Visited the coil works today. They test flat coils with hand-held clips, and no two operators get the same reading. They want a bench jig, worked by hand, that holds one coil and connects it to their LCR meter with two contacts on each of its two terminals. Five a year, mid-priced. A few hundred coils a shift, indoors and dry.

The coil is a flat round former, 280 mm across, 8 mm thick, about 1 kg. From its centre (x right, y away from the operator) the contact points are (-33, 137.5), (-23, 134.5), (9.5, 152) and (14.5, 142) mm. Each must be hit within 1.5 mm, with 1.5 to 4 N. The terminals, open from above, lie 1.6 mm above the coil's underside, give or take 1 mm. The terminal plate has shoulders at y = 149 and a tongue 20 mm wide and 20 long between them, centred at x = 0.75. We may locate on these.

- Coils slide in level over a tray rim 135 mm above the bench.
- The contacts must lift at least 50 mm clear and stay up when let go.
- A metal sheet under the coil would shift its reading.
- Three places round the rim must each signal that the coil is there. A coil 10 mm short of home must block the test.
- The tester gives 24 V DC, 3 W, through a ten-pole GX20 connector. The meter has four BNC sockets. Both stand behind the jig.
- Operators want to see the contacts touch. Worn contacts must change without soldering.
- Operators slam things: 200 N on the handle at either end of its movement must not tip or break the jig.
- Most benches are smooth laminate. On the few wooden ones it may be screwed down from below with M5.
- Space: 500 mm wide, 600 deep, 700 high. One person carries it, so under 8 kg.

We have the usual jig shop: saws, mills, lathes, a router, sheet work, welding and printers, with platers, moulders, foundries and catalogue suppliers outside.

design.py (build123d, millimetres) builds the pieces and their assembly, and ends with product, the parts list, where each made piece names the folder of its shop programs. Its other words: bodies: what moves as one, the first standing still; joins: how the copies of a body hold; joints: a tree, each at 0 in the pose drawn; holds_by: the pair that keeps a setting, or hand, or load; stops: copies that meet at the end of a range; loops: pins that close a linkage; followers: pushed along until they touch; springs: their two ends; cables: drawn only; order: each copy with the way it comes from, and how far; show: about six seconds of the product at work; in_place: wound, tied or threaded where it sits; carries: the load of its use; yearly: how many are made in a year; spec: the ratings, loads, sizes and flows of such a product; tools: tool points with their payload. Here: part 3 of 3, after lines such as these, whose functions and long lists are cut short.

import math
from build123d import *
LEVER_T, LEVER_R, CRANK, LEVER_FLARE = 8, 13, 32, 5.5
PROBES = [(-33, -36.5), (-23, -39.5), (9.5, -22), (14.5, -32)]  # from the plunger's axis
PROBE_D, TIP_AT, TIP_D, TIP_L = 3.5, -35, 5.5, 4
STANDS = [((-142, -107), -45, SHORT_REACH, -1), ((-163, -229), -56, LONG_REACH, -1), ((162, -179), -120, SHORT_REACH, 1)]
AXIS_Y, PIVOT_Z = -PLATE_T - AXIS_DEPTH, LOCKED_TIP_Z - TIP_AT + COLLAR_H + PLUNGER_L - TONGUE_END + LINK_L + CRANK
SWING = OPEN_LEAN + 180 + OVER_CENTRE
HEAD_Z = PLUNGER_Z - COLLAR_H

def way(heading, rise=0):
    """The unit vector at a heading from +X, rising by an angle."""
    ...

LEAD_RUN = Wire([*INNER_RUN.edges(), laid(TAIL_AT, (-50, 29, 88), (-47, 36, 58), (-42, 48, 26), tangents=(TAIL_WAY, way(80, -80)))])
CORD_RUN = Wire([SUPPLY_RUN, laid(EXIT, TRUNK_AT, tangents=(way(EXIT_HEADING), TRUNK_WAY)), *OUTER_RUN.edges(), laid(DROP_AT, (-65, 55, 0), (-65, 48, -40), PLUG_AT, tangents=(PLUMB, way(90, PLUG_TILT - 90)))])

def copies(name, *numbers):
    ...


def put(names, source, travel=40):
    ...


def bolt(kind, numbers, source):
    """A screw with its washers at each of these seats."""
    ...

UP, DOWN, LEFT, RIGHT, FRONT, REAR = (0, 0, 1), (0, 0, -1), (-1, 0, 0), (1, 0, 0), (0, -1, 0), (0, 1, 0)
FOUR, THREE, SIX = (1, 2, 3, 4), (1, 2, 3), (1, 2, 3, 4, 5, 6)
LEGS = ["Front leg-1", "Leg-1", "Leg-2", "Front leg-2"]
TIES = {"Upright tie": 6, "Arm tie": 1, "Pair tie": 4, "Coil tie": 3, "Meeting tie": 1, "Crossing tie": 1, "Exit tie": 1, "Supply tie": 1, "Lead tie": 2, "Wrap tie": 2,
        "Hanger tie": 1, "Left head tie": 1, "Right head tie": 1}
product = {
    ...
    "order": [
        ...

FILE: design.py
        # Set once before the clamp and plate screws are drawn tight: with the lever locked, the head rests on a 24.6 mm gauge block on the nest, its probes over a sample's terminals
        *bolt("Clamp", FOUR, FRONT),
        *[step for n, name in zip(THREE, ("Short arm-1", "Long arm-1", "Short arm-2")) for step in (
            {"group": f"emitter {n}", "steps": [{"put": [name]}, put([f"Fibre head-{n}"], UP), put([f"Fibre nut-{n}"], DOWN)]},
            put([f"@emitter {n}"], UP),
            *bolt("Arm", [2 * n - 1, 2 * n], UP))],
        *[put([f"Amplifier-{n}", f"Amplifier cover-{n}"], RIGHT, 70) for n in THREE],
        {"put": copies("Marker sleeve", *THREE) + copies("Marker ring", *SIX) + copies("Shrink sleeve", *FOUR), "in_place": "threaded"},
        put(copies("Measuring plug", *FOUR), LEAD_RUN % 1),
        put(["Sensor plug-1"], CORD_RUN % 1),
        *[{"put": [f"{name} wrap-1"], "in_place": "wound"} for name in ("Inner", "Outer")],
        {"put": [f"{name}-{n + 1}" for name, count in TIES.items() for n in range(count)], "in_place": "tied"},
        *[step for n, stand in zip(THREE, STANDS) for step in (put([f"Head guard-{n}"], UP, 20), *bolt("Guard", [2 * n - 1, 2 * n], way(stand[1] - 90)))],
    ],
    "show": [{"move": {"lever": SWING}, "seconds": 2.5}, {"move": {"lever": SWING}, "seconds": 1}, {"move": {"lever": 0}, "seconds": 2.5}],
    "carries": [{"on": ["Nest-1", *copies("Rest pin", *THREE)], "newtons": 25}],  # a coil of about a kilogram, and the probes' force
    "tools": [{"on": "Probe head-1", "at": [0, AXIS_Y + PROBES[3][1], HEAD_Z + TIP_AT], "payload_kg": 0}],  # the head lifts nothing
    "spec": {
        "grams": 6600,
        "mates": [[leg, "M5"] for leg in LEGS],  # screws through a rough or porous bench, in place of the feet
        "volts": 24, "watts": 3,
        "loads": [{"joint": "lever", "newtons": 200}],  # a hand's full force against either stop
        "work": [{"drive": "lever", "by": "hand", "out": "plunger", "travel": 2 * CRANK - 1, "newtons": 13}],
    },
}
